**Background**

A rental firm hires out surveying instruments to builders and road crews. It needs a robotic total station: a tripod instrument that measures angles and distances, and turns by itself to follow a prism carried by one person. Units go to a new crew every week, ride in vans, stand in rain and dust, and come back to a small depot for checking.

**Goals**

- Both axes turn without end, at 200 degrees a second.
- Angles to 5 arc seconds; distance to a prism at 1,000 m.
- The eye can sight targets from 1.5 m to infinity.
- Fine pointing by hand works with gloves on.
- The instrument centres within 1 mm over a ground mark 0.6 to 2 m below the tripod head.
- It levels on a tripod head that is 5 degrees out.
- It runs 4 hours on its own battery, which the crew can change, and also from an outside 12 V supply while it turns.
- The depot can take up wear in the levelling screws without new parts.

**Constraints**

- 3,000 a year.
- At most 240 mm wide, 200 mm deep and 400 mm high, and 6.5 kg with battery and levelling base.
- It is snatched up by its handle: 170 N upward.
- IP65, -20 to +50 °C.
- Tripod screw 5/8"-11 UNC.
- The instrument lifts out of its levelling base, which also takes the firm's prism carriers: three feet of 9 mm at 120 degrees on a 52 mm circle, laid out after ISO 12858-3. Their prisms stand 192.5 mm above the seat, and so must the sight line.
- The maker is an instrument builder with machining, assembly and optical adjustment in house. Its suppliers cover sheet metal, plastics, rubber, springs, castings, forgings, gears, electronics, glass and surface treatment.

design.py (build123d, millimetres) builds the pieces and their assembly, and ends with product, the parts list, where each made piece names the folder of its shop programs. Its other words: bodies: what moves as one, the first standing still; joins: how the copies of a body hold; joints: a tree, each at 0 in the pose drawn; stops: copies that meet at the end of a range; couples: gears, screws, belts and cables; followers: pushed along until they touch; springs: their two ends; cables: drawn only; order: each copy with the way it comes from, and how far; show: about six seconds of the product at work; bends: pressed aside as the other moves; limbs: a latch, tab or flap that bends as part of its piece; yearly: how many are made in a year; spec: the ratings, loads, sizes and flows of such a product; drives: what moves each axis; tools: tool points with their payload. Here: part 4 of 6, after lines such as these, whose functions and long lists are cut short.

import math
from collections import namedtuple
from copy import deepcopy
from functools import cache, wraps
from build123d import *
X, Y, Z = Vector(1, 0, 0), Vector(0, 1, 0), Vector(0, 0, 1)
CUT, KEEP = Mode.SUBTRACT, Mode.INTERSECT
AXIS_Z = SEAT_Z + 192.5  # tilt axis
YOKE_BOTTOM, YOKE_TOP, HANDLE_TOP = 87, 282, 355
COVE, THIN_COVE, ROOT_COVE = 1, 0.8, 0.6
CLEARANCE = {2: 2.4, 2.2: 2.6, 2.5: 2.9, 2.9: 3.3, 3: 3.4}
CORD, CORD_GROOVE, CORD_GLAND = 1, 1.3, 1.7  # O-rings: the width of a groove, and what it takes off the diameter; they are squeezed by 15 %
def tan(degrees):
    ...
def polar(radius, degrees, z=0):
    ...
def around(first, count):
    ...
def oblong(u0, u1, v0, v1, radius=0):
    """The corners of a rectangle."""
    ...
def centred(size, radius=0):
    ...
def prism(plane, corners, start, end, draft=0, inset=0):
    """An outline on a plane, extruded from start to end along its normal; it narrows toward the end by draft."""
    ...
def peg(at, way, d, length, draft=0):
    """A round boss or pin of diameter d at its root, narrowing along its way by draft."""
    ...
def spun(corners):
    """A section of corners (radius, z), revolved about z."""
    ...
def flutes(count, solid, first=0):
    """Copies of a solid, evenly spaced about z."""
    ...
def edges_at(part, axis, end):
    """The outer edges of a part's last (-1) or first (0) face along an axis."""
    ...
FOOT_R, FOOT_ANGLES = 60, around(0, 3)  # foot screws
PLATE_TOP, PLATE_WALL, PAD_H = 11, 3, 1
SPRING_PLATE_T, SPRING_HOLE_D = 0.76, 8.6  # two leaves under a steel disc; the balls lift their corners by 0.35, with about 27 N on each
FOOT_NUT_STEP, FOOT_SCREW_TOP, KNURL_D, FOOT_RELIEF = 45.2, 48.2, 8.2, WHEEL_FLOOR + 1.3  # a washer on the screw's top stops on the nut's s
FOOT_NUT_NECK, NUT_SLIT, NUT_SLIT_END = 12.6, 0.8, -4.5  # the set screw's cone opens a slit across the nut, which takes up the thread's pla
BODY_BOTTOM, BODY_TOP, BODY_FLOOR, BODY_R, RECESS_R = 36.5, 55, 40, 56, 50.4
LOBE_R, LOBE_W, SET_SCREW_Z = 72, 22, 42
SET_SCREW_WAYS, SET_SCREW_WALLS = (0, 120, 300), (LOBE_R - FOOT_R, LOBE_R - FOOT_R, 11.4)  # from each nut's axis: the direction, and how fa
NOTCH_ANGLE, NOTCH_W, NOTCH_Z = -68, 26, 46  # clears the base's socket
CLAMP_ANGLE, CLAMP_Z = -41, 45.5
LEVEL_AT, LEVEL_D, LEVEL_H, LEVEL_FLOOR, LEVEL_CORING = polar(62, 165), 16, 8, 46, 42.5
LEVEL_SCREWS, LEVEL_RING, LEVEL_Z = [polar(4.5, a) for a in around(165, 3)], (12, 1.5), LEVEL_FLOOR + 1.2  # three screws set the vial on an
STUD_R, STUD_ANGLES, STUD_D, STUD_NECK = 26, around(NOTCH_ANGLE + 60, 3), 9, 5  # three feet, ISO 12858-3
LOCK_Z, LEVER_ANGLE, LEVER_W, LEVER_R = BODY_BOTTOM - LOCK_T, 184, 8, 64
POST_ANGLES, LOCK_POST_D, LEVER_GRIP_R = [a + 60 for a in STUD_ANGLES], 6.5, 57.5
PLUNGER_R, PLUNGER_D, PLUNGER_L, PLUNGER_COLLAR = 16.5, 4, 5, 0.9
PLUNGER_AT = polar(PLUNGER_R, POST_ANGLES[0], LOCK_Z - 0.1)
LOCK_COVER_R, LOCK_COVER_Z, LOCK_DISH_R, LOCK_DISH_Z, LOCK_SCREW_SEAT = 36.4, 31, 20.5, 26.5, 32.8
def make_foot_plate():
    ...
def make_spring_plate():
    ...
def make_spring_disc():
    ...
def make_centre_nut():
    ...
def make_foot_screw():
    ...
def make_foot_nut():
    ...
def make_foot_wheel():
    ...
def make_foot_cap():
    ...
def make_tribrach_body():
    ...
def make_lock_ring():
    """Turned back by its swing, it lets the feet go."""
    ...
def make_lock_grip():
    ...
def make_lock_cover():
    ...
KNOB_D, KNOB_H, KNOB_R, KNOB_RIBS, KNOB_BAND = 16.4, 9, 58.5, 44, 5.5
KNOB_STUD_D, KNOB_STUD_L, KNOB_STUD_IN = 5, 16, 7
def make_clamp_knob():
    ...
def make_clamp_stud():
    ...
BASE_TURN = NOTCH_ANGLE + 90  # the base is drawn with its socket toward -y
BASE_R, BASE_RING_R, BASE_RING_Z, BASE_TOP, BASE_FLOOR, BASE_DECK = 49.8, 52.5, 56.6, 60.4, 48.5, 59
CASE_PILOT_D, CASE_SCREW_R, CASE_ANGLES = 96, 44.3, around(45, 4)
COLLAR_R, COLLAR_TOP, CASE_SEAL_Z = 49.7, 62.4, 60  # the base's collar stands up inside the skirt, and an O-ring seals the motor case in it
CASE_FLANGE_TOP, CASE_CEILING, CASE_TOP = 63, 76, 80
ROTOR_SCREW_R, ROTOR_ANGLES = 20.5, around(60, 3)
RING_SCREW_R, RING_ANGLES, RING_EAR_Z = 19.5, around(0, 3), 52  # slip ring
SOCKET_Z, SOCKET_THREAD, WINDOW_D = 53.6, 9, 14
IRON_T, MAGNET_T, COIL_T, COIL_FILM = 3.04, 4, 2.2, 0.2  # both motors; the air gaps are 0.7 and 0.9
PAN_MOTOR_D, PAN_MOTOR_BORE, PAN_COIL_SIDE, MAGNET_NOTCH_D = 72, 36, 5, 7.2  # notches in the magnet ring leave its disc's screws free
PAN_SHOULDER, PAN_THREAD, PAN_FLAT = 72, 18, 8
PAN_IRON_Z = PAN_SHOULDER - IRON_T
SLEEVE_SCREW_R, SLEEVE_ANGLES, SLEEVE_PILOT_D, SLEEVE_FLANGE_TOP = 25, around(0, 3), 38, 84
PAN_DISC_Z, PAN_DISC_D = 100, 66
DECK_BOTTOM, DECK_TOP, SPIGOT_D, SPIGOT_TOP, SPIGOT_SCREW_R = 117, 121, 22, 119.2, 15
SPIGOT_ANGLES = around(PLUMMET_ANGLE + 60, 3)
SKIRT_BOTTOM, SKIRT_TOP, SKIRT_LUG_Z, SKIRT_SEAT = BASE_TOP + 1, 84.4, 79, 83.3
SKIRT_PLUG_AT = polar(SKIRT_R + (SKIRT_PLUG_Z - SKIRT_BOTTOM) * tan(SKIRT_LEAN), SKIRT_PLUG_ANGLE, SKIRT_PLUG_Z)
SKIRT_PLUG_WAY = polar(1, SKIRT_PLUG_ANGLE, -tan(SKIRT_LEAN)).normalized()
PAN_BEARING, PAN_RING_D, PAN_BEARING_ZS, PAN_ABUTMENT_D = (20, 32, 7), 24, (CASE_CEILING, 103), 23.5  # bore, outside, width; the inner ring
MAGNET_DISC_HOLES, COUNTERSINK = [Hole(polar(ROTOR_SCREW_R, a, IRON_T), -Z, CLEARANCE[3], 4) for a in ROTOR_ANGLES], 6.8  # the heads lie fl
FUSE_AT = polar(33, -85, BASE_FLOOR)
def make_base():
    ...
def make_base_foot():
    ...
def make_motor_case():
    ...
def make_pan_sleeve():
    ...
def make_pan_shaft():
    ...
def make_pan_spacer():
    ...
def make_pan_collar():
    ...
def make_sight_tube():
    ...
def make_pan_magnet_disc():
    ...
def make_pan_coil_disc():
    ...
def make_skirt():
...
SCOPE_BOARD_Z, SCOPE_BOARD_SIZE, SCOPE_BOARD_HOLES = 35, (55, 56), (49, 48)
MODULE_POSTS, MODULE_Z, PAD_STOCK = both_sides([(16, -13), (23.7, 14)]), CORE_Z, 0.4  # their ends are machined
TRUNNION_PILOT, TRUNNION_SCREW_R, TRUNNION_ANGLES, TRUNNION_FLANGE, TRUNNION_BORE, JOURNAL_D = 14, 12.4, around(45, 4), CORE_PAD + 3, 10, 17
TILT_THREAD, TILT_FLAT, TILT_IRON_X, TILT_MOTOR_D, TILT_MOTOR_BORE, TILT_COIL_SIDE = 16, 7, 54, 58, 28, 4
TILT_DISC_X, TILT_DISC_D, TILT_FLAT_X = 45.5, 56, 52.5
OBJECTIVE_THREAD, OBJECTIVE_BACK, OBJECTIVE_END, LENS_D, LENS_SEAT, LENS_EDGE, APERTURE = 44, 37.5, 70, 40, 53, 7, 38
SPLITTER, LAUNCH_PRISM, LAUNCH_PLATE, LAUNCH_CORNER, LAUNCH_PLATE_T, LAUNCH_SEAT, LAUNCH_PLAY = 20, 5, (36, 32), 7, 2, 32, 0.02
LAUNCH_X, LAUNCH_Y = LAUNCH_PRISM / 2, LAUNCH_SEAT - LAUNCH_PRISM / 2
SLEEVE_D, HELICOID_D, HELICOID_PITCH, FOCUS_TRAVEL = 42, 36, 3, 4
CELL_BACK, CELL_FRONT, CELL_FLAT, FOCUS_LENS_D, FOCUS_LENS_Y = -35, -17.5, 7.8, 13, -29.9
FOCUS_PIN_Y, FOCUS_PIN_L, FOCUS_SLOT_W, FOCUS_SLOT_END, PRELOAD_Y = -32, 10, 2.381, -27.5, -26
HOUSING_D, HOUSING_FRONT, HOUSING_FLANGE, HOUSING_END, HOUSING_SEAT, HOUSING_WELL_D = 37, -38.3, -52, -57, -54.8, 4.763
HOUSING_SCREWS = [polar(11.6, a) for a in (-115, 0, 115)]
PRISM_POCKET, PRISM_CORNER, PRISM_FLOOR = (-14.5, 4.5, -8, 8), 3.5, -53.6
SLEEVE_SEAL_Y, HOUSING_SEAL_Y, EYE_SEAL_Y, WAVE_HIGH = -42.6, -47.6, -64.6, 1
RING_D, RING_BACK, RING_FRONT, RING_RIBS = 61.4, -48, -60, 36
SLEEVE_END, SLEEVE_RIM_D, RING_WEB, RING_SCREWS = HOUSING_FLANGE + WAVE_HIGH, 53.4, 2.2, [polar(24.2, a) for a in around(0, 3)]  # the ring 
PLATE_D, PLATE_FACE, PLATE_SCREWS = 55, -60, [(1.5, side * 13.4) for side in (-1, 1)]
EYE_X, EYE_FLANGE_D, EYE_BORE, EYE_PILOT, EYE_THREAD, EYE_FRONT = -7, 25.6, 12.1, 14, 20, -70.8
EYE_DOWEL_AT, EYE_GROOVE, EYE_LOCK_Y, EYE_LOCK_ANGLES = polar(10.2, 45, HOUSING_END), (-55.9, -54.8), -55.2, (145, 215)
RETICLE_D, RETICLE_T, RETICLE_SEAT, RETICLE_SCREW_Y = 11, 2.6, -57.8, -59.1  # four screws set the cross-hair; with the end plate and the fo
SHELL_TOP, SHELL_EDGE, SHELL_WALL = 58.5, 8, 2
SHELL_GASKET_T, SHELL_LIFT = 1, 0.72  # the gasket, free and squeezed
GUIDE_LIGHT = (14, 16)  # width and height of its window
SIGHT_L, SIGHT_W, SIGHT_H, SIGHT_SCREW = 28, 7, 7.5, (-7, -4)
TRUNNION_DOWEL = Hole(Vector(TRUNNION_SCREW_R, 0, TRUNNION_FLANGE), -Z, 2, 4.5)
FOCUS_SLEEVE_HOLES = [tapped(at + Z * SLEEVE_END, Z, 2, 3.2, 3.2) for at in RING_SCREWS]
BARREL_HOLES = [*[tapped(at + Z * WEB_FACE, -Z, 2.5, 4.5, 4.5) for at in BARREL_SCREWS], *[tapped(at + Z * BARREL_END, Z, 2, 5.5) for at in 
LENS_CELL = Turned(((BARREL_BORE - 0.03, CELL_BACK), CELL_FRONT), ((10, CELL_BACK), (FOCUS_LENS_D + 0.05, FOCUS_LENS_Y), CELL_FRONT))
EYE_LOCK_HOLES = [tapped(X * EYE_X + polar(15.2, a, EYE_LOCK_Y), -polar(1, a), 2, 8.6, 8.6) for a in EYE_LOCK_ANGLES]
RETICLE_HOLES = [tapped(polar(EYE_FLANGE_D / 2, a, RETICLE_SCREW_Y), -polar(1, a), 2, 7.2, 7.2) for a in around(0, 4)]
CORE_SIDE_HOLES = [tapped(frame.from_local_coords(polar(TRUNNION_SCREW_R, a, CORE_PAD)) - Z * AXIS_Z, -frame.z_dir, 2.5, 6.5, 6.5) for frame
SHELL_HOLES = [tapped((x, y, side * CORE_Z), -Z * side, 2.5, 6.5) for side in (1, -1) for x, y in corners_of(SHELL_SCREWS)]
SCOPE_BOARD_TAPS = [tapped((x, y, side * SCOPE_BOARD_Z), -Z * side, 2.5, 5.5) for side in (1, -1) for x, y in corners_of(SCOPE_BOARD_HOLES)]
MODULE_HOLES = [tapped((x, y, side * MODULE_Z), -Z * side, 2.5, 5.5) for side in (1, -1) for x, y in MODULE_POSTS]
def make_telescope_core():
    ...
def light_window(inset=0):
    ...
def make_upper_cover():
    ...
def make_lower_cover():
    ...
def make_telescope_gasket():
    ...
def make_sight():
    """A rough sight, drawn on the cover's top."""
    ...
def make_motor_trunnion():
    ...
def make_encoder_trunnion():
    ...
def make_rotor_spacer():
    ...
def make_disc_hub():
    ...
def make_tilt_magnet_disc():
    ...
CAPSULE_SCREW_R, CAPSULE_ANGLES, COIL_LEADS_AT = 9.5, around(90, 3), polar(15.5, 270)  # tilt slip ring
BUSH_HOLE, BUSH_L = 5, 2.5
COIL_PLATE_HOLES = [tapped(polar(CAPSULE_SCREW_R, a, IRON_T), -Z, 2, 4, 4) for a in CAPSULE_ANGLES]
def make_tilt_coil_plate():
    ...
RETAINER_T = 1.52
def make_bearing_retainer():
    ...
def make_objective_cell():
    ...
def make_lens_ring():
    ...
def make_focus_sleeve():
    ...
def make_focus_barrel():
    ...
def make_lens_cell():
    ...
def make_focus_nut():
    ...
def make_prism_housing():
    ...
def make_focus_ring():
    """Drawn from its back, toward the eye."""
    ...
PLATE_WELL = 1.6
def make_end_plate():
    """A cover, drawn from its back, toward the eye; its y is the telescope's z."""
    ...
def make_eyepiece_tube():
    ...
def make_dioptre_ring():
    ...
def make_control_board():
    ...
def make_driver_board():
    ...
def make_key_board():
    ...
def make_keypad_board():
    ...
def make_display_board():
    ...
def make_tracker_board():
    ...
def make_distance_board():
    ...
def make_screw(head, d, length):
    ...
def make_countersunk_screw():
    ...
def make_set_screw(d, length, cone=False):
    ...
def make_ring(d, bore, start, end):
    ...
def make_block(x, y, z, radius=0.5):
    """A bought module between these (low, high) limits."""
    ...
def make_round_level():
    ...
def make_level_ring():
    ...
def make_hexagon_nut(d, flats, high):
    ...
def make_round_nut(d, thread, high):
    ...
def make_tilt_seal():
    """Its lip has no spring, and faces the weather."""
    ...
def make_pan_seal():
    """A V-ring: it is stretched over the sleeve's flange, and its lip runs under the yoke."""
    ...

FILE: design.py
def make_magnet_ring(d, bore, screws=()):
    with BuildPart() as ring:
        add(make_ring(d, bore, 0, MAGNET_T))
        add(flutes(16, prism(Plane.XY, oblong(bore / 2 - 1, d / 2 + 1, -0.5, 0.5), 1, MAGNET_T)), mode=CUT)  # 16 poles
        for hole in screws:
            add(peg((hole.at.X, hole.at.Y, 0), Z, MAGNET_NOTCH_D, MAGNET_T), mode=CUT)
    return ring.part


def make_coil_ring(d, bore, side):
    """Twelve flat coils with sides of this width, potted with their lead on a carrier film."""
    inner, outer, spread = bore / 2 + 0.1, d / 2 - 0.5, tan(14.7)
    coil = [(inner, -inner * spread, 3), (outer, -outer * spread, 3), (outer, outer * spread, 3), (inner, inner * spread, 3)]
    with BuildPart() as ring:
        add(make_ring(d, bore, 0, COIL_FILM))
        add(flutes(12, prism(Plane.XY, coil, COIL_FILM, COIL_T) - prism(Plane.XY, coil, COIL_FILM, COIL_T, inset=side)))
    return ring.part


def make_pan_head(side):
    with BuildPart() as head:
        add(prism(Plane.XZ, [(26, 95), (40 - PAN_HEAD_BEVEL, 95), (40, 95 + PAN_HEAD_BEVEL), (40, 115), (26, 115), (26, PAN_DISC_Z + 2.7), (34.5, PAN_DISC_Z + 2.7), (34.5, PAN_DISC_Z - 0.7),
                             (26, PAN_DISC_Z - 0.7)], PAN_HEAD_Y, -PAN_HEAD_Y))
        add(prism(Plane.XZ, oblong(39, PAN_HEAD_XS[1] + 2.2, PAN_HEAD_Z - 4, PAN_HEAD_Z + 4), -PAN_HEAD_Y - 3, -PAN_HEAD_Y))
        add([peg((x, PAN_HEAD_Y, PAN_HEAD_Z), Y, CLEARANCE[2], 3) for x in PAN_HEAD_XS], mode=CUT)
        if side < 0:
            mirror(about=Plane.YZ, mode=Mode.REPLACE)
    return head.part


def make_tilt_head():
    """It reads the code disc's inner face by reflection, across 0.8."""
    with BuildPart() as head:
        add(prism(Plane.XY, oblong(23.5, TILT_HEAD_Y + 2.5, -7.5, 7.5, 1), TILT_HEAD_X - 2, TILT_DISC_X - 0.8))
        add(prism(Plane.XY, oblong(TILT_HEAD_Y - 3, TILT_HEAD_Y + 2.5, -TILT_HEAD_Z - 2.5, TILT_HEAD_Z + 2.5, 2), TILT_HEAD_X, TILT_HEAD_X + 2.5))
        add([peg((TILT_HEAD_Y, side * TILT_HEAD_Z, TILT_HEAD_X), Z, CLEARANCE[2], 3) for side in (-1, 1)], mode=CUT)
    return head.part


def make_pan_brushes():
    with BuildPart() as case:
        add(make_ring(31, 22, BASE_FLOOR + 0.5, 57.5))
        add(flutes(3, prism(Plane.XY, oblong(14, RING_SCREW_R + 2.6, -2.6, 2.6, 1), RING_EAR_Z, RING_EAR_Z + 2), RING_ANGLES[0]))
        add([peg(polar(RING_SCREW_R, a, RING_EAR_Z), Z, CLEARANCE[2], 2) for a in RING_ANGLES], mode=CUT)
    return case.part


def make_capsule():
    with BuildPart() as case:
        add(spun([(4.3, 0), (12, 0), (12, 2), (6.25, 2), (6.25, 17), (0, 17), (0, 6), (4.3, 6)]))
        add([peg(polar(CAPSULE_SCREW_R, a), Z, CLEARANCE[2], 2) for a in CAPSULE_ANGLES], mode=CUT)
    return case.part


def make_capsule_rotor():
    """Its rubber collar grips in the trunnion's bore."""
    collar = TRUNNION_BORE / 2 + 0.02
    with BuildPart() as rotor:
        add(spun([(2.5, -11), (collar - 0.4, -11), (collar, -10.3), (collar, -7), (4, -7), (4, 6), (2.5, 6)]))
    return rotor.part


def make_base_socket():
    with BuildPart() as socket:
        add(spun([(0, -9), (SOCKET_THREAD / 2, -9), (SOCKET_THREAD / 2, 0), (5.5, 0), (5.5, 9), (3.6, 9), (3.6, 2), (0, 2)]))
    return socket.part


def make_skirt_plug():
    with BuildPart() as stopper:
        add(spun([(0, -3), (3, -3), (3, 0), (5, 0), (5, 1.6, 0.8), (0, 1.9)]))
    return stopper.part


PLUNGER_BALL, PLUNGER_BALL_Z, PLUNGER_TRAVEL = 2.5, 0.66, 0.6


def make_plunger():
    with BuildPart() as plunger:
        add(spun([(PLUNGER_BALL / 2 + 0.02, 0), (2.3, 0), (2.3, PLUNGER_COLLAR), (PLUNGER_D / 2, PLUNGER_COLLAR), (PLUNGER_D / 2, PLUNGER_L), (0, PLUNGER_L), (0, 3), (PLUNGER_BALL / 2 + 0.02, 3)]))
    return plunger.part


def make_plunger_ball():
    with BuildPart() as ball:
        Sphere(PLUNGER_BALL / 2)
    return ball.part


def make_preload_plunger():
    """Its thin case is sold oversize, for a reamed hole; its ball, pushed in by 0.4, bears on z = 0."""
    with BuildPart() as plunger:
        add(peg(Z * PRELOAD_GAP, Z, PRELOAD_D + 0.02, PRELOAD_L))
        with Locations((0, 0, 1)):
            Sphere(1)
    return plunger.part


def make_o_ring(bore, groove, cord=CORD):
    """Stretched into a groove that begins at this z, and squeezed in this bore."""
    with BuildPart() as ring:
        with Locations((0, 0, groove + CORD_GROOVE * cord / 2)):
            Torus((bore - CORD_GLAND * cord / 2) / 2, cord / 2)
    return ring.part


def make_wave_washer(d=42.2, bore=37.4, sheet=0.3):
    """It holds the focus sleeve's shoulder on the core; 2 high when free."""
    rise = (WAVE_HIGH - sheet) / 2
    rim = lambda r: Edge.make_spline([polar(r, a, rise + rise * math.cos(math.radians(3 * a))) for a in around(0, 36)], periodic=True)
    with BuildPart() as washer:
        extrude(Face.make_surface_from_curves(rim(bore / 2), rim(d / 2)), amount=sheet, dir=Z)
    return washer.part


def make_dowel(d, length):
    with BuildPart() as dowel:
        add(spun([(0, 0), (0.4 * d, 0), (d / 2, 0.1 * d), (d / 2, length - 0.1 * d), (0.4 * d, length), (0, length)]))
    return dowel.part


def make_eyepiece_lens():
    r, floor = EYE_BORE / 2 - 0.05, (EYE_BORE - CORD_GLAND) / 2
    with BuildPart() as lenses:
        add(spun([(0, EYE_FRONT + 1.4), (r, EYE_FRONT + 1.4), (r, EYE_SEAL_Y), (floor, EYE_SEAL_Y), (floor, EYE_SEAL_Y + CORD_GROOVE), (r, EYE_SEAL_Y + CORD_GROOVE), (r, -61.2), (0, -61.2)]))
    return lenses.part


def make_launch_prism():
    """It takes the beam from above, and sends it along the sight line."""
    half = LAUNCH_PRISM / 2
    with BuildPart() as glass:
        add(prism(Plane.YZ, [(LAUNCH_Y + half, -half), (LAUNCH_Y + half, half), (LAUNCH_Y - half, half)], LAUNCH_X - half + 0.05, LAUNCH_X + half + 0.05))
    return glass.part


def make_lens(d, edge, sag):
    """A lens whose face toward +z is convex."""
    with BuildPart() as lens:
        add(peg((0, 0, 0), Z, d, edge))
        radius = ((d / 2 - 1) ** 2 + sag ** 2) / (2 * sag)
        revolve(Face(Wire([Edge.make_line((0, 0, edge), (d / 2 - 1, 0, edge)),
                           Edge.make_three_point_arc((d / 2 - 1, 0, edge), (d / 4, 0, edge + sag - radius + math.sqrt(radius ** 2 - d * d / 16)), (0, 0, edge + sag)),
                           Edge.make_line((0, 0, edge + sag), (0, 0, edge))])), Axis.Z)
    return lens.part


def make_plummet_prism():
    """It takes the beam from below (-x), and sends it along z."""
    half = PLUMMET_PRISM / 2
    with BuildPart() as glass:
        add(prism(Plane.XZ, [(-half, -half), (half, half), (-half, half)], -half, half))
    return glass.part


def make_optical_module():
    """Its receiver looks into the splitter, its nose into a launch prism; two screws on the nose set its axes on the cross-hair."""
    under, nose, top = SPLITTER / 2 + 1, 19, MODULE_Z + 2
    with BuildPart() as module:
        add(prism(Plane.YZ, [(-10, under), (10, under), (22, nose), (22, top), (-10, top)], -12, 12))
        add(prism(Plane.XY, oblong(LAUNCH_X - 6, LAUNCH_X + 6, 20, LAUNCH_Y + 2.3, 1), nose, MODULE_Z - 0.5))
        for x, y in MODULE_POSTS[:2]:
            add(prism(Plane.XY, oblong(-x - 3, x + 3, y - 3, y + 3.5, 1.5), MODULE_Z, top))
        add([peg((x, y, MODULE_Z), Z, CLEARANCE[2.5], 2) for x, y in MODULE_POSTS], mode=CUT)
        add([peg((0, WEB_FRONT + SPLITTER / 2, under), Z, 14, 0.5), peg((LAUNCH_X, LAUNCH_Y, nose), Z, 3.6, 0.5)], mode=CUT)  # their windows
        add([peg((LAUNCH_X + side * 3, LAUNCH_Y + 0.5, MODULE_Z), -Z, 2.5, 2) for side in (-1, 1)], mode=CUT)
    return module.part


def make_guide_light():
    """Bonded in the upper cover's window, it stands on the gasket."""
    h = GUIDE_LIGHT[1]
    with BuildPart() as light:
        add(prism(Plane.YZ, [(34.2, CORE_Z + SHELL_LIFT), (44, CORE_Z + SHELL_LIFT), (40.4, CORE_Z + h + 1), (34.2, CORE_Z + h + 1)], -10, 10))
        add(light_window(0.1), mode=KEEP)
        add(peg((0, 41.4, CORE_Z + h / 2), Y, 10, 4), mode=CUT)
    return light.part


def make_compensator():
    """Its flange is square to its zero within a minute. One dowel stands in a hole, the other in a slot that points at it.
    What its seat is off by is stored at calibration, and the instrument compensates 6 minutes each way from there."""
    u, v = (size / 2 for size in LEVELLER_HOLES)
    with BuildPart() as cell:
        add(prism(Plane.XY, oblong(-13, 13, -18, 18, 3), 0, 19))
        add(prism(Plane.XY, centred([size + 8 for size in LEVELLER_HOLES], 3), 0, 3))
        with BuildSketch():
            with Locations((-u, v), (u, -v)):
                Circle(CLEARANCE[3] / 2)
            with Locations((-u, -v)):
                Circle(LEVELLER_FIT / 2)
            with Locations((u, v)):
                SlotOverall(LEVELLER_SLOT, LEVELLER_FIT, rotation=math.degrees(math.atan2(v, u)))
        extrude(amount=3, mode=CUT)
    return cell.part


def make_dial_encoder():
    """Its bush stands on z = 0, the cover's inner face."""
    with BuildPart() as case:
        add(prism(Plane.XY, centred((12, 12), 1), -6.5, 0))
        add(peg((0, 0, 0), Z, 7, 6))
        add(peg((0, 0, -3), Z, 6.05, 9), mode=CUT)
    return case.part


def make_dial_shaft():
    with BuildPart() as shaft:
        add(peg((0, 0, -3), Z, 6, DIAL_SEAT + 10.5))
        add(prism(Plane.XY, oblong(DIAL_FLAT, 4, -4, 4), 6.5, 20), mode=CUT)
    return shaft.part


def make_port(name):
    _, _, w, h = PORTS[name]
    with BuildPart() as socket:
        add([prism(Plane.XY, centred((w - 0.05, h - 0.05)), -13, 0), prism(Plane.XY, centred((w + 3, h + 3), 1), 0, 1)])
        add(prism(Plane.XY, centred((w - 2.5, h - 2.9)), -8, 1), mode=CUT)  # USB A: 12.5 x 5.1
    return socket.part


def make_battery():
    with BuildPart() as pack:
        add(prism(Plane.XY, BATTERY_PLAN, 0, BATTERY[0]))
        fillet(edges_at(pack, Axis.Z, -1), 2.5)
        fillet(edges_at(pack, Axis.Z, 0), COVE)
    return pack.part


def make_battery_pad():
    """It presses the battery on its contacts with about 12 N."""
    with BuildPart() as pad:  # 8 thick on the door's crown, it is squeezed by 1 to 3; it is drawn with 1 all over
        add(prism(Plane.YZ, oblong(-12.5, 12.5, CONTACT_Z + 4, CONTACT_Z + 24), BATTERY_X + BATTERY[0] - 1, CROWN_X))
        add(crown(DOOR_RISE["battery"] - DOOR_WALL), mode=KEEP)
    return pad.part


def make_contact_block():
    with BuildPart() as block:
        add(prism(Plane.XY, centred(CONTACT_SIZE, 0.5), -5, 0))
        add([peg((y, 0, 0), -Z, 2, 5) for y in CONTACT_YS], mode=CUT)
    return block.part


SPRING_D, SPRING_WIRE, SPRING_FREE, SPRING_COILS = 3.2, 0.4, 9.3, 7  # 3 N at rest, 5.7 N pushed


def make_button_spring():
    return make_ring(SPRING_D, SPRING_D - 2 * SPRING_WIRE, 0, SPRING_SEAT - SPRING_FOOT)


# ---------------------------------------------------------------- Assembly
TURNED_LEFT = Rot(0, 0, 180)
BASE_PLACE = Rot(0, 0, BASE_TURN)
UPSIDE_DOWN = Rot(0, 180, 0)
EYE = Plane((0, 0, AXIS_Z), x_dir=X, z_dir=-Y)
EYEPIECE = Pos(EYE_X, 0, 0) * SIGHT.location
GRIP_LINE = Plane((0, 0, GRIP_Z), x_dir=Y, z_dir=X)
DIALS = [Plane((x, 0, z), x_dir=Y, z_dir=X) for x, z in zip(DIAL_XS, DIAL_ZS)]
SIGHTS = [TELESCOPE * turn * Pos(0, 0, SHELL_TOP) for turn in (Rot(), UPSIDE_DOWN)]
SOCKET_LINE = Plane(polar(BASE_RING_R, NOTCH_ANGLE, SOCKET_Z), x_dir=polar(1, BASE_TURN), z_dir=polar(1, NOTCH_ANGLE))
CLAMP_WAY = polar(1, CLAMP_ANGLE)
TIE_ROD_FROM, TIE_ROD_L, WASHER_SEAT, WASHER_T = -28.5, 92, LEG_X + LEG_WALL, 1.2


def facing(at, way):
    return Plane(Vector(at), z_dir=way).location


def over(holes, grip, place=Location()):
    """The places of screws that reach these holes through so much material."""
    return [place * facing(hole.at - hole.way * grip, -hole.way) for hole in holes]


def on_side(x, y=0, z=0):
    """A frame that faces outward from the right (x > 0) or the left upright."""
    way = math.copysign(1, x)
    return Plane((x, y, z), x_dir=Y * way, z_dir=X * way)


CONTROL_PLACE, TILT_DRIVER_PLACE, KEY_PLACE = (on_side(x, z=z).location for x, z in ((CONTROL_X, CONTROL_Z), (DRIVER_X, DRIVER_Z), (KEY_BOARD_X - BOARD_T, KEY_BOARD_Z)))
PAN_DRIVER_PLACE = Plane(FRONT.origin + Z * FRONT_Z, x_dir=X, z_dir=-Y).location
DISPLAY_PLACE, KEYPAD_PLACE = PANEL.location * Pos(*SCREEN_AT, DISPLAY_TOP) * UPSIDE_DOWN, PANEL.offset(KEYPAD_TOP - BOARD_T).location
TRACKER_PLACE, DISTANCE_PLACE = (TELESCOPE * turn * Pos(0, 0, SCOPE_BOARD_Z) for turn in (Rot(), UPSIDE_DOWN))


if __name__ == "__main__":
    foot_screw, foot_wheel, foot_nut, foot_cap, base_foot, set_screw = make_foot_screw(), make_foot_wheel(), make_foot_nut(), make_foot_cap(), make_base_foot(), make_set_screw(3, 5, cone=True)
    jog_dial, dial_encoder, dial_shaft, dial_nut, door_latch, side_gasket = make_jog_dial(), make_dial_encoder(), make_dial_shaft(), make_hexagon_nut(7, 10, 2), make_door_latch(), make_side_gasket()
    leg_panel, handle_stud, sight, sight_lens = make_leg_panel(), make_handle_stud(), make_sight(), make_ring(5, 0, 0, 2)
    driver_board, tilt_head, hinge_pin = make_driver_board(), make_tilt_head(), make_ring(HINGE_PIN_D + 0.04, 0, 0, PIN_LENGTH)
    feet = [Location(polar(FOOT_R, a), way) for a, way in zip(FOOT_ANGLES, SET_SCREW_WAYS)]
    lead_seal, pan_bore, pan_outside, pan_width = make_ring(AERIAL_PORT_D + 0.7, RADIO_LEAD_D, -BUSH_L, 0), *PAN_BEARING
    assembly = Compound(children=[
        make_foot_plate(),  # Foot plate-1
        *[Pos(0, 0, PLATE_TOP + k * SPRING_PLATE_T) * make_spring_plate() for k in range(2)],  # Spring plate
        make_spring_disc(),  # Spring disc-1
        make_centre_nut(),  # Centre nut-1
        *[place * foot_screw for place in feet],  # Foot screw
        *[place * foot_wheel for place in feet],  # Foot wheel
        *[place * foot_nut for place in feet],  # Foot nut
        *[place * Pos(0, 0, FOOT_SCREW_TOP) * make_ring(9, 4.3, 0, 0.8) for place in feet],  # Foot stop washer
        *[place * Pos(0, 0, FOOT_SCREW_TOP + 0.8) * make_screw("button", 4, 8) for place in feet],  # Foot stop screw
        *[place * Pos(0, 0, BODY_TOP) * foot_cap for place in feet],  # Foot cap
        *[place * facing(((FOOT_NUT_NECK - NUT_SLIT) / 2 + 5.12, 0, SET_SCREW_Z), X) * set_screw for place in feet],  # Foot nut screw
        make_tribrach_body(),  # Tribrach body-1
        Pos(LEVEL_AT + Z * LEVEL_Z) * make_round_level(),  # Round level-1
        Pos(LEVEL_AT + Z * (LEVEL_FLOOR + LEVEL_Z) / 2) * make_level_ring(),  # Level ring-1
        *[facing(LEVEL_AT + at + Z * LEVEL_CORING, -Z) * make_screw("cap", 2, 8) for at in LEVEL_SCREWS],  # Level screw
        Pos(0, 0, LOCK_Z) * make_lock_ring(),  # Lock ring-1
        Location((0, 0, LOCK_Z), LEVER_ANGLE) * make_lock_grip(),  # Lock grip-1
        facing(PLUNGER_AT, -Z) * make_plunger(),  # Lock plunger-1
        Pos(PLUNGER_AT - Z * PLUNGER_BALL_Z) * make_plunger_ball(),  # Lock plunger ball-1
        make_lock_cover(),  # Lock cover-1
        *[facing(polar(STUD_R, a, LOCK_SCREW_SEAT), -Z) * make_screw("pan", 2.5, 8) for a in POST_ANGLES],  # Lock cover screw
        facing(polar(KNOB_R, CLAMP_ANGLE, CLAMP_Z), CLAMP_WAY) * make_clamp_knob(),  # Clamp knob-1
        facing(polar(KNOB_R + KNOB_STUD_IN, CLAMP_ANGLE, CLAMP_Z), CLAMP_WAY) * make_clamp_stud(),  # Clamp stud-1

        BASE_PLACE * make_base(),  # Base-1
        *[Pos(polar(STUD_R, a)) * base_foot for a in STUD_ANGLES],  # Base foot
        make_ring(WINDOW_D, 0, BASE_FLOOR - 1.5, BASE_FLOOR),  # Plummet window-1
        SOCKET_LINE * make_base_socket(),  # Base socket-1
        SOCKET_LINE.offset(4) * make_socket_cap(),  # Socket cap-1
        BASE_PLACE * make_pan_brushes(),  # Pan slip ring case-1

        make_ring(21.6, 15.98, 50.5, 57.5),  # Pan slip ring rotor-1
        Pos(FUSE_AT) * make_block((-2, 2), (-5, 5), (0, 4), 1),  # Base fuse-1
        *[BASE_PLACE * Pos(polar(RING_SCREW_R, a, RING_EAR_Z + 2)) * make_screw("cap", 2, 5) for a in RING_ANGLES],  # Slip ring screw
        BASE_PLACE * Pos(0, 0, BASE_DECK) * make_pan_magnet_disc(),  # Pan magnet disc-1
        *[BASE_PLACE * Pos(polar(ROTOR_SCREW_R, a, BASE_DECK + IRON_T)) * make_countersunk_screw() for a in ROTOR_ANGLES],  # Magnet disc screw
        BASE_PLACE * Pos(0, 0, BASE_DECK + IRON_T) * make_magnet_ring(PAN_MOTOR_D, PAN_MOTOR_BORE, MAGNET_DISC_HOLES),  # Pan magnet ring-1
        Pos(0, 0, PAN_IRON_Z) * UPSIDE_DOWN * make_coil_ring(PAN_MOTOR_D, PAN_MOTOR_BORE, PAN_COIL_SIDE),  # Pan coil ring-1
        Pos(0, 0, PAN_IRON_Z) * make_pan_coil_disc(),  # Pan coil disc-1
        Pos(0, 0, PAN_IRON_Z - 4) * make_round_nut(25, PAN_THREAD, 4),  # Pan nut-1
        BASE_PLACE * make_motor_case(),  # Motor case-1
        make_o_ring(CASE_PILOT_D, CASE_SEAL_Z),  # Case seal-1
        *[BASE_PLACE * Pos(polar(CASE_SCREW_R, a, CASE_FLANGE_TOP)) * make_screw("cap", 3, 10) for a in CASE_ANGLES],  # Case screw
        BASE_PLACE * make_pan_sleeve(),  # Pan sleeve-1
        *[BASE_PLACE * Pos(polar(SLEEVE_SCREW_R, a, SLEEVE_FLANGE_TOP)) * make_screw("cap", 3, 8) for a in SLEEVE_ANGLES],  # Sleeve screw
        make_ring(PAN_DISC_D, 40, PAN_DISC_Z, PAN_DISC_Z + 2),  # Pan code disc-1
        make_pan_seal(),  # Pan seal-1
        *[Pos(0, 0, z) * make_ring(PAN_RING_D, pan_bore, 0, pan_width) for z in PAN_BEARING_ZS],  # Pan bearing inner
        *[Pos(0, 0, z) * make_ring(pan_outside, PAN_RING_D + 0.1, 0, pan_width) for z in PAN_BEARING_ZS],  # Pan bearing outer
        make_pan_shaft(),  # Pan shaft-1
        make_pan_spacer(),  # Pan spacer-1
        make_pan_collar(),  # Pan collar-1

        make_yoke(),  # Yoke-1
        Pos(*AERIAL_PORT, YOKE_TOP - 0.2) * lead_seal,  # Lead seal-1
        facing((RADIO_LEAD[0], RADIO_SEAL_Y, RADIO_LEAD[1]), -Y) * lead_seal,  # Lead seal-2
        make_skirt(),  # Skirt-1
        *[place * make_screw("cap", 3, 10) for place in over(FLANGE_HOLES, SKIRT_SEAT - SKIRT_LUG_Z)],  # Skirt screw
        facing(SKIRT_PLUG_AT, SKIRT_PLUG_WAY) * make_skirt_plug(),  # Skirt plug-1
        *[place * make_screw("slotted", 3, 4) for place in over(PLUG_HOLES, 0)],  # Plug screw
        make_plummet_head(),  # Plummet head-1
        *[Pos(polar(SPIGOT_SCREW_R, a, HEAD_FLANGE_TOP)) * make_screw("cap", 3, 12) for a in SPIGOT_ANGLES],  # Spigot screw
        make_sight_tube(),  # Sight tube-1
        PLUMMET * make_plummet_prism(),  # Plummet prism-1
        PLUMMET * make_plummet_tube(),  # Plummet tube-1
        PLUMMET.offset(PLUMMET_OBJECTIVE_AT) * make_ring(PLUMMET_OBJECTIVE_D - 0.05, 0, 0, 3),  # Plummet objective-1
        PLUMMET * make_draw_tube(),  # Draw tube-1
        PLUMMET.offset(PLUMMET_RETICLE_AT) * make_ring(MARK_D, 0, 0, MARK_T),  # Plummet reticle-1
        *[place * make_set_screw(2, 2.5) for place in over(DRAW_TUBE_HOLES, 0.5, PLUMMET.location)],  # Plummet screw
        PLUMMET * make_plummet_nut(),  # Plummet nut-1
        *[place * make_set_screw(2, 2.5) for place in over(PLUMMET_TUBE_HOLES, -0.1, PLUMMET.location)],  # Plummet screw
        PLUMMET.location * facing((0, DRAW_KEY_R, DRAW_KEY_AT), Y) * make_dowel(2, 6),  # Plummet dowel-1
        PLUMMET.location * facing((0, -DRAW_TUBE.outside[0][0] / 2, DRAW_KEY_AT), -Y) * make_preload_plunger(),  # Preload plunger-2
        PLUMMET * make_eye_nut(),  # Eye nut-1
        PLUMMET.offset(PLUMMET_LENS_AT) * make_lens(GRIP_SEAT_D, 2.5, 1),  # Plummet lens-1
        PLUMMET.offset(PLUMMET_RING_AT) * make_plummet_ring(),  # Plummet ring-1
        PLUMMET.offset(PLUMMET_EYE_AT) * make_plummet_eyepiece(),  # Plummet eyepiece-1
        Pos(0, 0, BOX_TOP) * make_deck_cap(),  # Deck cap-1
        make_pan_head(-1),  # Left pan head-1
        make_pan_head(1),  # Right pan head-1
        *[place * make_screw("cap", 2, 8) for place in over(PAN_HEAD_HOLES, 3)],  # Pan head screw

        TELESCOPE * make_telescope_core(),  # Telescope core-1
        RIGHT * make_motor_trunnion(),  # Motor trunnion-1
        LEFT * make_encoder_trunnion(),  # Encoder trunnion-1
        *[frame.location * facing(TRUNNION_DOWEL.at, -Z) * make_dowel(2, 5) for frame in (RIGHT, LEFT)],  # Trunnion dowel
        *[place * make_screw("cap", 2.5, 8) for place in over(CORE_SIDE_HOLES, TRUNNION_FLANGE - CORE_PAD, TELESCOPE)],  # Trunnion screw
        *[frame.offset(x - 0.1) * make_tilt_seal() for frame, x in ((RIGHT, RIGHT_SEAT_X), (LEFT, LEFT_SEAT_X))],  # Tilt seal
        RIGHT.offset(RIGHT_SEAT_X) * make_ring(22.8, JOURNAL_D, 0, 10),  # Right bearing inner-1
        RIGHT.offset(RIGHT_SEAT_X) * make_ring(RIGHT_SEAT_D, 22.9, 0, 10),  # Right bearing outer-1
        LEFT.offset(LEFT_SEAT_X) * make_ring(21.2, JOURNAL_D, 0, 7),  # Left bearing inner-1
        LEFT.offset(LEFT_SEAT_X) * make_ring(LEFT_SEAT_D, 21.3, 0, 7),  # Left bearing outer-1
        RIGHT.offset(RIGHT_BOSS_X) * make_bearing_retainer(),  # Bearing retainer-1
        *[place * make_screw("pan", 2.5, 6) for place in over(RETAINER_HOLES, RETAINER_T)],  # Retainer screw
        RIGHT * make_rotor_spacer(),  # Rotor spacer-1
        RIGHT.offset(TILT_IRON_X) * make_tilt_magnet_disc(),  # Tilt magnet disc-1
        RIGHT.offset(TILT_IRON_X + IRON_T) * make_magnet_ring(TILT_MOTOR_D, TILT_MOTOR_BORE),  # Tilt magnet ring-1
        RIGHT.offset(TILT_IRON_X + IRON_T) * make_round_nut(23, TILT_THREAD, 3),  # Tilt nut-1
        RIGHT.offset(STATOR_X).location * UPSIDE_DOWN * make_coil_ring(TILT_MOTOR_D, TILT_MOTOR_BORE, TILT_COIL_SIDE),  # Tilt coil ring-1
        RIGHT.offset(STATOR_X) * make_tilt_coil_plate(),  # Tilt coil plate-1
        RIGHT.offset(STATOR_X + IRON_T).location * Pos(COIL_LEADS_AT) * make_ring(BUSH_HOLE + 0.2, 3.4, -BUSH_L, 0),  # Cable bush-1
        *[place * make_screw("cap", 3, 8) for place in over(STATOR_HOLES, IRON_T)],  # Coil plate screw
        RIGHT.offset(STATOR_X + IRON_T) * make_capsule(),  # Tilt slip ring case-1
        RIGHT.offset(STATOR_X + IRON_T) * make_capsule_rotor(),  # Tilt slip ring rotor-1
        *[place * make_screw("cap", 2, 5) for place in over(COIL_PLATE_HOLES, 2, RIGHT.offset(STATOR_X).location)],  # Slip ring screw
        LEFT * make_disc_hub(),  # Disc hub-1
        LEFT * make_ring(TILT_DISC_D, 26, TILT_DISC_X, TILT_DISC_X + 1.5),  # Tilt code disc-1
        *[LEFT.location * Rot(0, 0, a) * tilt_head for a in around(0, 2)],  # Tilt head
        *[place * make_screw("cap", 2, 6) for place in over(TILT_HEAD_HOLES, 2.5)],  # Tilt head screw

        SIGHT * make_objective_cell(),  # Objective cell-1
        SIGHT.offset(LENS_SEAT) * make_lens(LENS_D, LENS_EDGE, 2.5),  # Objective-1
        SIGHT * make_lens_ring(),  # Lens ring-1
        SIGHT.offset(LAUNCH_SEAT) * make_block(*[(-size / 2, size / 2) for size in LAUNCH_PLATE], (0, LAUNCH_PLATE_T), LAUNCH_CORNER),  # Launch plate-1
        *[TELESCOPE * turn * make_launch_prism() for turn in (Rot(), UPSIDE_DOWN)],  # Launch prism
        SIGHT.offset(WEB_FRONT) * make_block(*[(-SPLITTER / 2, SPLITTER / 2)] * 2, (0, SPLITTER), 0),  # Splitter-1
        SIGHT * make_focus_barrel(),  # Focus barrel-1
        *[place * make_screw("cap", 2.5, 8) for place in over(BARREL_HOLES[:4], WEB_FRONT - WEB_FACE, SIGHT.location)],  # Barrel screw
        SIGHT.location * facing((LENS_CELL.outside[0][0] / 2, 0, PRELOAD_Y), X) * make_preload_plunger(),  # Preload plunger-1
        SIGHT * make_lens_cell(),  # Lens cell-1
        SIGHT.offset(FOCUS_LENS_Y) * make_ring(FOCUS_LENS_D, 0, 0, 3),  # Focus lens-1
        SIGHT * make_focus_nut(),  # Focus nut-1
        SIGHT.location * facing((0, 16, FOCUS_PIN_Y), -Y) * make_dowel(2, FOCUS_PIN_L),  # Focus pin-1
        SIGHT * make_focus_sleeve(),  # Focus sleeve-1
        SIGHT * make_o_ring(SLEEVE_D, SLEEVE_SEAL_Y),  # Sleeve seal-1
        EYE.offset(-RING_BACK) * make_focus_ring(),  # Focus ring-1
        *[place * make_screw("pan", 2, 5) for place in over(FOCUS_SLEEVE_HOLES, RING_WEB, SIGHT.location)],  # Focus ring screw
        SIGHT.offset(HOUSING_FLANGE) * make_wave_washer(),  # Wave washer-1
        SIGHT * make_prism_housing(),  # Prism housing-1
        SIGHT * make_o_ring(HOUSING_D, HOUSING_SEAL_Y),  # Housing seal-1
        *[SIGHT.location * facing(at + Z * HOUSING_SEAT, -Z) * make_screw("cap", 2, 20) for at in HOUSING_SCREWS],  # Housing screw
        SIGHT.offset(PRISM_FLOOR) * make_block((EYE_X - 7.3, 4.3), (-7.8, 7.8), (0, 14), PRISM_CORNER),  # Erecting prism-1
        EYEPIECE * make_eyepiece_tube(),  # Eyepiece tube-1
        EYEPIECE * facing(EYE_DOWEL_AT + Z * 1.8, -Z) * make_dowel(2, 5),  # Eyepiece dowel-1
        *[place * make_set_screw(2, 6, cone=True) for place in over(EYE_LOCK_HOLES, -2.52, SIGHT.location)],  # Eyepiece screw
        EYEPIECE * make_ring(RETICLE_D, 0, RETICLE_SEAT - RETICLE_T, RETICLE_SEAT),  # Reticle-1
        *[place * make_set_screw(2, 6) for place in over(RETICLE_HOLES, (RETICLE_D - EYE_FLANGE_D) / 2 + 6, EYEPIECE)],  # Reticle screw
        EYE.offset(-HOUSING_END) * make_end_plate(),  # End plate-1
        *[SIGHT.location * facing((*at, PLATE_FACE + PLATE_WELL), -Z) * make_screw("pan", 2, 6) for at in PLATE_SCREWS],  # End plate screw
        EYEPIECE * make_eyepiece_lens(),  # Eyepiece lens-1
        EYEPIECE * make_o_ring(EYE_BORE, EYE_SEAL_Y),  # Eyepiece seal-1
        EYEPIECE * make_dioptre_ring(),  # Dioptre ring-1
        TELESCOPE * make_optical_module(),  # Tracker-1
        TELESCOPE * UPSIDE_DOWN * make_optical_module(),  # Distance meter-1
        *[place * make_screw("cap", 2.5, 6) for place in over(MODULE_HOLES, 2, TELESCOPE)],  # Module screw
        TRACKER_PLACE * make_tracker_board(),  # Tracker board-1
        DISTANCE_PLACE * make_distance_board(),  # Distance board-1
        *[place * make_screw("pan", 2.5, 6) for place in over(SCOPE_BOARD_TAPS, BOARD_T, TELESCOPE)],  # Telescope board screw
        TELESCOPE * make_guide_light(),  # Guide light-1
        *[TELESCOPE * turn * make_telescope_gasket() for turn in (Rot(), UPSIDE_DOWN)],  # Telescope gasket
        TELESCOPE * make_upper_cover(),  # Upper cover-1
        TELESCOPE * UPSIDE_DOWN * make_lower_cover(),  # Lower cover-1
        *[place * make_screw("pan", 2.5, 8) for place in over(SHELL_HOLES, SHELL_SCREW_SEAT - CORE_Z, TELESCOPE)],  # Telescope cover screw
        *[place * sight for place in SIGHTS],  # Sight
        *[place * facing((0, -SIGHT_L / 2, SIGHT_H / 2), Y) * sight_lens for place in SIGHTS],  # Sight lens
        *[place * Pos(*SIGHT_SCREW, 2) * make_screw("pan", 2.2, 6.5) for place in SIGHTS],  # Sight screw

        CONTROL_PLACE * make_control_board(),  # Control board-1
        TILT_DRIVER_PLACE * driver_board,  # Driver board-1
        PAN_DRIVER_PLACE * driver_board,  # Driver board-2
        *[place * make_screw("pan", 2.5, 5) for place in over(BOARD_HOLES, BOARD_T)],  # Yoke board screw
        *[FRONT.location * facing((x, FRONT_Z + z, -BOARD_T), -Z) * make_screw("pan", 2.2, 6.5) for x, z in corners_of(DRIVER_HOLES)],  # Pan driver screw
        on_side(-LEVELLER_X, z=LEVELLER_Z) * make_compensator(),  # Compensator-1
        *[place * make_screw("cap", 3, 8) for place in over(LEVELLER_TAPS, 3)],  # Compensator screw
        *[place * make_dowel(3, 8) for place in over(LEVELLER_DOWELS, -5)],  # Compensator dowel
        FRONT.offset(-SEAM_GAP - SPONGE_SQUEEZE) * make_front_gasket(),  # Front gasket-1
        FRONT * make_front_cover(),  # Front cover-1
        *[place * make_screw("pan", 2.5, 8) for place in over(FRONT_HOLES, SEAM_GAP + FRONT_WELL)],  # Front cover screw

        *[turn * seam(-SPONGE_SQUEEZE).location * side_gasket for turn in (Rot(), TURNED_LEFT)],  # Side gasket
        make_right_cover(),  # Right cover-1
        make_dial_panel(),  # Dial panel-1
        *[place * make_screw("pan", 2.5, 8) for side in (1, -1) for place in over(COVER_HOLES[side], SEAM_GAP + WELL_FLOOR)],  # Cover screw
        *[dial * jog_dial for dial in DIALS],  # Jog dial
        *[dial.location * facing((DIAL_FLAT + 6, 0, DIAL_SCREW_Z), X) * make_set_screw(3, 6) for dial in DIALS],  # Dial screw
        *[dial.offset(-DIAL_SEAT - 2) * dial_encoder for dial in DIALS],  # Dial encoder
        *[dial.offset(-DIAL_SEAT - 2) * dial_shaft for dial in DIALS],  # Dial shaft
        *[dial.offset(-DIAL_SEAT) * dial_nut for dial in DIALS],  # Dial nut
        at_key(TRIGGER_AT).offset(KEY_FOOT_X) * make_trigger_key(),  # Trigger key-1
        at_key(POWER_AT).offset(KEY_FOOT_X) * make_power_key(),  # Power key-1
        KEY_PLACE * make_key_board(),  # Key board-1
        *[facing((KEY_BOARD_X - BOARD_T, y, KEY_BOARD_Z + z), -X) * make_screw("pan", 2.2, 6.5) for y, z in corners_of(KEY_BOARD_HOLES)],  # Key board screw

        TURNED_LEFT * make_left_cover(),  # Left cover-1
        TURNED_LEFT * make_battery_door(),  # Battery door-1
        TURNED_LEFT * Plane.YZ.offset(DOOR_X - DOOR_SEAL_SINK).location * make_door_gasket(),  # Door gasket-1
        TURNED_LEFT * make_battery_pad(),  # Battery pad-1
        TURNED_LEFT * make_port_hatch(),  # Port hatch-1
        *[TURNED_LEFT * Pos(0, 0, z) * door_latch for _, _, z in DOORS.values()],  # Door latch
        *[TURNED_LEFT * Pos(0, 0, z) * make_latch_cup() for _, _, z in DOORS.values()],  # Latch cup
        *[TURNED_LEFT * Pos(HINGE_X, HINGE_Y, z - PIN_LENGTH / 2) * hinge_pin for _, _, z in DOORS.values()],  # Hinge pin
        on_side(-BATTERY_X, z=BATTERY_Z) * make_battery(),  # Battery-1
        on_side(-BATTERY_X, z=CONTACT_Z) * make_contact_block(),  # Contact block-1
        *[on_side(-BATTERY_X, y, CONTACT_Z) * make_ring(2, 0, -5, 0) for y in CONTACT_YS],  # Battery contact
        on_side(-DOOR_X, -PORTS["USB A"][0], PORTS["USB A"][1]) * make_port("USB A"),  # USB A socket-1
        on_side(-DOOR_X, -PORTS["USB mini-B"][0], PORTS["USB mini-B"][1]) * make_port("USB mini-B"),  # USB mini socket-1

        PANEL * make_panel_back(),  # Panel back-1
        *[place * make_screw("cap", 3, 8) for place in over(PANEL_HOLES, TRUNK_WALL)],  # Panel screw
        Plane.XZ.offset(-PANEL_SQUEEZE / 2 - BOX_FRONT) * make_trunk_gasket(),  # Trunk gasket-1
        PANEL.offset(PANEL_RIM - PANEL_SQUEEZE / 2) * make_panel_gasket(),  # Panel gasket-1
        PANEL * make_panel_bezel(),  # Panel bezel-1
        *[PANEL.location * Pos(x, y, BEZEL_SEAT) * make_ring(4.8, 2.3, 0, 0.5) for x, y in BEZEL_SCREWS],  # Bezel washer
        *[PANEL.location * Pos(x, y, BEZEL_SEAT + 0.5) * make_screw("pan", 2.2, 9.5) for x, y in BEZEL_SCREWS],  # Bezel screw
        PANEL.location * Pos(*SCREEN_AT, SCREEN_TOP - SCREEN_SQUEEZE) * make_screen_gasket(),  # Screen gasket-1
        PANEL.location * Pos(SCREEN_AT) * make_block(*[(-size / 2, size / 2) for size in SCREEN_SIZE[:2]], (DISPLAY_TOP, SCREEN_TOP)),  # Screen-1
        DISPLAY_PLACE * make_display_board(),  # Display board-1
        *[PANEL.location * facing((x, y, DISPLAY_TOP - BOARD_T), -Z) * make_screw("pan", 2.2, 6.5) for x, y in display_screws()],  # Display screw
        PANEL * make_keypad(),  # Keypad-1
        KEYPAD_PLACE * make_keypad_board(),  # Keypad board-1

        *[KEYPAD_PLACE * facing((x, y, 0), -Z) * make_screw("pan", 2.2, 6.5) for x, y in KEYPAD_SCREWS],  # Keypad screw

        make_post_front(),  # Post front-1
        make_post_rear(),  # Post rear-1
        *[facing((x, TONGUE_T / 2 + 2.5, z), Y) * make_screw("pan", 2.9, 16) for x, z in POST_SCREWS[:2]],  # Post screw
        facing((POST_SCREWS[2][0], 2.5, POST_SCREWS[2][1]), Y) * make_ring(5.8, 3, 0, 0.5),  # Post washer-1
        facing((POST_SCREWS[2][0], 3, POST_SCREWS[2][1]), Y) * make_screw("pan", 2.9, 9.5),  # Post top screw-1
        make_release_button(),  # Release button-1
        facing((BUTTON_X, SPRING_FOOT, SPRING_Z), Y) * make_button_spring(),  # Button spring-1
        make_radio_cap(),  # Radio cap-1
        make_block((-55, -40), (RADIO_CAP_Y - 4.8, RADIO_CAP_Y - 1.8), (320, 342)),  # Radio-1
        *[Pos(x, y, 0) * handle_stud for x, y in HANDLE_STUDS],  # Handle stud
        make_handle_leg(),  # Handle leg-1
        GRIP_LINE.offset(GRIP_FROM) * make_grip(),  # Grip-1
        GRIP_LINE * make_catch_pin(),  # Catch pin-1
        GRIP_LINE * make_grip_plug(),  # Grip plug-1
        GRIP_LINE.offset(TIE_ROD_FROM + TIE_ROD_L) * make_ring(5, 0, -TIE_ROD_L, 0),  # Tie rod-1
        GRIP_LINE.offset(WASHER_SEAT) * make_ring(15, 5.3, 0, WASHER_T),  # Tie rod washer-1
        GRIP_LINE.offset(WASHER_SEAT + WASHER_T) * make_hexagon_nut(5, 8, 4.7),  # Tie rod nut-1
        make_leg_cap(),  # Leg cap-1
        TURNED_LEFT * make_post_cap(),  # Post cap-1
        *[turn * leg_panel for turn in (Rot(), TURNED_LEFT)],  # Leg panel
        *[turn * facing((leg_seam_x(z) + CAP_FLOOR, y, z), X) * make_screw("pan", 2.2, 6.5) for turn in (Rot(), TURNED_LEFT) for y, z in CAP_SCREWS],  # Leg cap screw
    ])


# ---------------------------------------------------------------- Product
DARK, GREY, BLACK, YELLOW = "#3f4042", "#77787b", "#202022", "#eeb13a"
CASTING, SHELL_PLASTIC, NYLON, STAINLESS, ALLOY, BRASS = "aluminium A380", "PC-ABS", "PA6-GF30", "stainless steel 303", "aluminium 6061-T6", "brass C360"


def made(material, finish, *names, **more):
    return {name: {"folder": name.lower().replace(" ", "_"), "material": material, "finish": finish, **more} for name in names}


def bought(what, material, finish, **grams):
    """The pieces of one bought unit, with their masses."""
    return {name.replace("_", " "): {"bought": what, "material": material, "finish": finish, "grams": mass} for name, mass in grams.items()}


def standard(what, *names, finish="stainless steel"):
    return {name: {"bought": what, "finish": finish} for name in names}


def thread(male, d, pitch, start, end):
    return {"male": male, "d": d, "pitch": pitch, "from": [0, 0, start], "to": [0, 0, end]}


def copies(name, first, last=0):
    """Copies 1 to first, or first to last."""
    return [f"{name}-{k}" for k in (range(first, last + 1) if last else range(1, first + 1))]


def ones(*names):
    return [f"{name}-1" for name in names]


def put(what, way=None, travel=40, **more):
    step = {"put": [what if what[0] == "@" or what[-1].isdigit() else what + "-1"] if isinstance(what, str) else what, **more}
    return {**step, "from": list(way), "travel": travel} if way else step


def group(name, *steps):
    return {"group": name, "steps": list(steps)}


PIECES = {
    **made(CASTING, BLACK + " paint", "Foot plate", "Tribrach body", "Base"),
    **made(CASTING, DARK + " paint", "Yoke", "Skirt"),
    **made(CASTING, "#2b2b2d paint", "Telescope core"),
    **made(CASTING, "aluminium", "Motor case"),
    **made("stainless spring steel 301", BLACK + " paint", "Spring plate"),
    **made("steel C45", BLACK + " paint", "Spring disc"),
    **made("stainless spring steel 301", "stainless steel", "Lock ring"),
    **made("stainless steel 304", "stainless steel", "Bearing retainer"),
    **made("mild steel S235", "zinc steel", "Pan magnet disc", "Pan coil disc", "Tilt magnet disc", "Tilt coil plate"),
    **made("alloy steel 42CrMo4", "ground steel", "Pan shaft", "Pan sleeve", "Pan spacer", "Pan collar"),
    **made(STAINLESS, "stainless steel", "Foot screw", "Base foot", "Motor trunnion", "Encoder trunnion", "Handle stud", "Catch pin"),
    **made(BRASS, "nickel", "Foot nut"),
    **made(BRASS, BLACK + " paint", "Centre nut", "Eyepiece tube", "Plummet head", "Plummet tube", "Objective cell"),
    **made(BRASS, "brass", "Eye nut", "Focus barrel", "Focus nut", "Draw tube", "Plummet nut"),
    **made(ALLOY, BLACK + " anodised", "Grip plug", "Lens ring", "Lens cell", "Focus sleeve", "Prism housing", "Dioptre ring", "Disc hub", "Rotor spacer"),
    **made("aluminium 6063-T6", DARK + " paint", "Grip"),
    **made("aluminium 6063-T6", BLACK + " anodised", "Sight tube"),
    **made(NYLON, BLACK + " plastic", "Foot wheel", "Lock cover", "Lock grip", "Clamp knob"),
    **made("TPE", BLACK + " plastic", "Foot cap"),
    **made(SHELL_PLASTIC, GREY + " plastic", "Right cover", "Left cover", "Battery door", "Port hatch", "Front cover", "Leg cap", "Post cap", "Upper cover", "Lower cover"),
    **made(SHELL_PLASTIC, YELLOW + " plastic", "Dial panel", "Leg panel", "Radio cap"),
    **made(SHELL_PLASTIC, DARK + " plastic", "Panel bezel", "Panel back", "Post front", "Post rear", "Handle leg", "Deck cap", "Door latch", "Latch cup", "Sight", "End plate"),
    **made(SHELL_PLASTIC, "#2b2b2d plastic", "Jog dial", "Focus ring", "Plummet ring", "Plummet eyepiece"),
    **made("acetal (POM)", DARK + " plastic", "Release button"),
    **made("silicone", "#c9c9c6 rubber", "Keypad"),  # translucent: the mat leads the LEDs' light to the keys
    **made("silicone", "#e0481c rubber", "Trigger key"),
    **made("silicone", "#6fae7c rubber", "Power key"),
    **made("silicone", "black rubber", "Socket cap", "Telescope gasket"),
    **made("foam", "black rubber", "Side gasket", "Front gasket", "Door gasket", "Panel gasket", "Screen gasket", "Trunk gasket"),  # closed-cell EPDM sponge
    **made("stainless steel 304", "stainless steel", "Button spring"),
    **made("FR4", "green", "Control board", "Driver board", "Key board", "Keypad board", "Display board", "Tracker board", "Distance board"),
    **standard("ISO4762 M2x5", "Slip ring screw"),
    **standard("ISO4762 M2x6", "Tilt head screw"),
    **standard("ISO4762 M2x8", "Pan head screw", "Level screw"),
    **standard("ISO4762 M2x20", "Housing screw"),
    **standard("ISO4762 M2.5x6", "Module screw"),
    **standard("ISO4762 M2.5x8", "Trunnion screw", "Barrel screw"),
    **standard("ISO4762 M3x8", "Sleeve screw", "Coil plate screw", "Compensator screw", "Panel screw"),
    **standard("ISO4762 M3x10", "Case screw", "Skirt screw"),
    **standard("ISO4762 M3x12", "Spigot screw"),
    **standard("ISO7045 M2x5", "Focus ring screw"),
    **standard("ISO7045 M2x6", "End plate screw"),
    **standard("ISO7045 M2.5x5", "Yoke board screw"),
    **standard("ISO7045 M2.5x6", "Retainer screw", "Telescope board screw"),
    **standard("ISO7045 M2.5x8", "Lock cover screw", "Telescope cover screw", "Front cover screw", "Cover screw"),
    **standard("ISO10642 M3x8", "Magnet disc screw"),
    **standard("ISO7380 M4x8", "Foot stop screw"),
    **standard("ISO7089 M4", "Foot stop washer"),
    **standard("ISO4026 M2x2.5", "Plummet screw"),
    **standard("ISO4026 M2x6", "Reticle screw"),
    **standard("ISO2338 2x5", "Trunnion dowel", "Eyepiece dowel"),
    **standard("ISO2338 2x6", "Plummet dowel"),
    **standard("ISO2338 3x8", "Compensator dowel"),
    **standard("ORING {}x{}".format(*LEVEL_RING), "Level ring", finish="black rubber"),
    **standard(f"ISO2338 2x{FOCUS_PIN_L}", "Focus pin"),
    **standard("ISO4026 M3x6", "Dial screw", finish="blackened steel"),
    **standard(f"ROD M5x{KNOB_STUD_L}", "Clamp stud"),
    **standard("TAPPING 2.2x6.5", "Sight screw", "Pan driver screw", "Key board screw", "Display screw", "Keypad screw", "Leg cap screw"),
    **standard("TAPPING 2.2x9.5", "Bezel screw"),
    **standard("TAPPING 2.9x9.5", "Post top screw"),
    **standard("TAPPING 2.9x16", "Post screw"),
    **standard(f"ROD M5x{TIE_ROD_L}", "Tie rod"),
    **standard("ISO4032 M5", "Tie rod nut"),
    **bought("cone-point set screw ISO 4027 M3x5", "steel", "blackened steel", Foot_nut_screw=0.2),
    **bought("cone-point set screw ISO 4027 M2x6", "stainless steel", "stainless steel", Eyepiece_screw=0.1),
    **bought("slotted mushroom-head screw M3x4", "stainless steel", "stainless steel", Plug_screw=0.45),
    **bought("large washer ISO 7093 M5", "stainless steel", "stainless steel", Tie_rod_washer=1.5),
    **bought("sealing washer 2.3 x 4.8 x 0.5", "PA6", "black plastic", Bezel_washer=0.01),
    **bought("sealing washer 3 x 5.8 x 0.5", "PA6", "black plastic", Post_washer=0.01),
    **bought(f"grooved pin ISO 8745 2 x {PIN_LENGTH}", "stainless steel", "stainless steel", Hinge_pin=0.44),
    **standard("BEARING 6003", "Right bearing inner", "Right bearing outer", finish="ground steel"),
    **standard("BEARING 6903", "Left bearing inner", "Left bearing outer", finish="ground steel"),  # both of class P5, with shields
    **bought("angular contact ball bearing 71804, 20 x 32 x 7, 25 degrees, class P4, matched for preload", "bearing steel 100Cr6", "ground steel", Pan_bearing_inner=6, Pan_bearing_outer=12),
    **bought("shaft seal 20 x 30 x 4, single lip without spring, low friction", "rubber NBR", "black rubber", Tilt_seal=2),
    **bought("V-ring seal 58 x 75 x 3.5, low friction", "rubber NBR", "black rubber", Pan_seal=3),
    **bought("split cable bush for a 5 mm hole, 2.5 long", "silicone", "black rubber", Cable_bush=0.02),
    **bought("split lead seal for an 8 mm hole and a 1.6 mm lead", "silicone", "black rubber", Lead_seal=0.15),
    **bought("resettable fuse 5 A 16 V, sleeved, with leads", "polymer", "black plastic", Base_fuse=0.6),
    **bought("slotted round nut M18x1", "steel", "blackened steel", Pan_nut=7),
    **bought("slotted round nut M16x0.75", "steel", "blackened steel", Tilt_nut=5),
    **bought("frameless axial-flux brushless motor 72 x 36, 16 poles of N48H, 7.2 V 2 A, 0.33 N m peak", "NdFeB", "nickel", Pan_magnet_ring=82),
    **bought("frameless axial-flux brushless motor 72 x 36, 16 poles of N48H, 7.2 V 2 A, 0.33 N m peak", "copper", "copper", Pan_coil_ring=36),
    **bought("frameless axial-flux brushless motor 58 x 28, 16 poles of N48H, 7.2 V 1.5 A, 0.15 N m peak", "NdFeB", "nickel", Tilt_magnet_ring=55),
    **bought("frameless axial-flux brushless motor 58 x 28, 16 poles of N48H, 7.2 V 1.5 A, 0.15 N m peak", "copper", "copper", Tilt_coil_ring=24),
    **bought("absolute code disc 66 x 40, chrome on glass", "glass", "clear", Pan_code_disc=11),
    **bought("absolute code disc 56 x 26, reflective chrome on glass", "glass", "clear", Tilt_code_disc=7),
    **bought("optical encoder read head 3.3 V, LED and line sensor, left-hand", "zinc", "black plastic", Left_pan_head=20),
    **bought("optical encoder read head 3.3 V, LED and line sensor, right-hand", "zinc", "black plastic", Right_pan_head=20),
    **bought("optical encoder read head 3.3 V, LED and line sensor, reflective", "zinc", "black plastic", Tilt_head=7),
    **bought("through-bore slip ring 16 x 31, 6 ways, 3 A, with friction collar", "PBT and gold-plated brass", "black plastic", Pan_slip_ring_case=10, Pan_slip_ring_rotor=5),
    **bought("capsule slip ring 12.5 mm, 8 ways, 2 A, with friction collar", "PBT and gold-plated brass", "black plastic", Tilt_slip_ring_case=8, Tilt_slip_ring_rotor=3),
    **bought("sealed push-pull panel socket M9, 6 pins, 30 V 3 A", "brass", "black plastic", Base_socket=6),
    **bought("blanking plug M6x0.75", "PA6", DARK + " plastic", Skirt_plug=0.3),
    **bought("smooth spring ball plunger with collar 4 x 5, 6 N", "stainless steel", "stainless steel", Lock_plunger=0.3, Lock_plunger_ball=0.07),
    **bought("round level in a brass cup 16 x 8, 10 minutes per 2 mm", "glass and brass", "#b9d98a plastic", Round_level=8),
    **bought("two-axis liquid tilt sensor, 20 minutes each way, 3.3 V", "aluminium and glass", "aluminium", Compensator=55),
    **bought("glass window 14 x 1.5", "glass", "clear", Plummet_window=0.6),
    **bought("right-angle prism 10 mm", "glass", "clear", Plummet_prism=1.3),
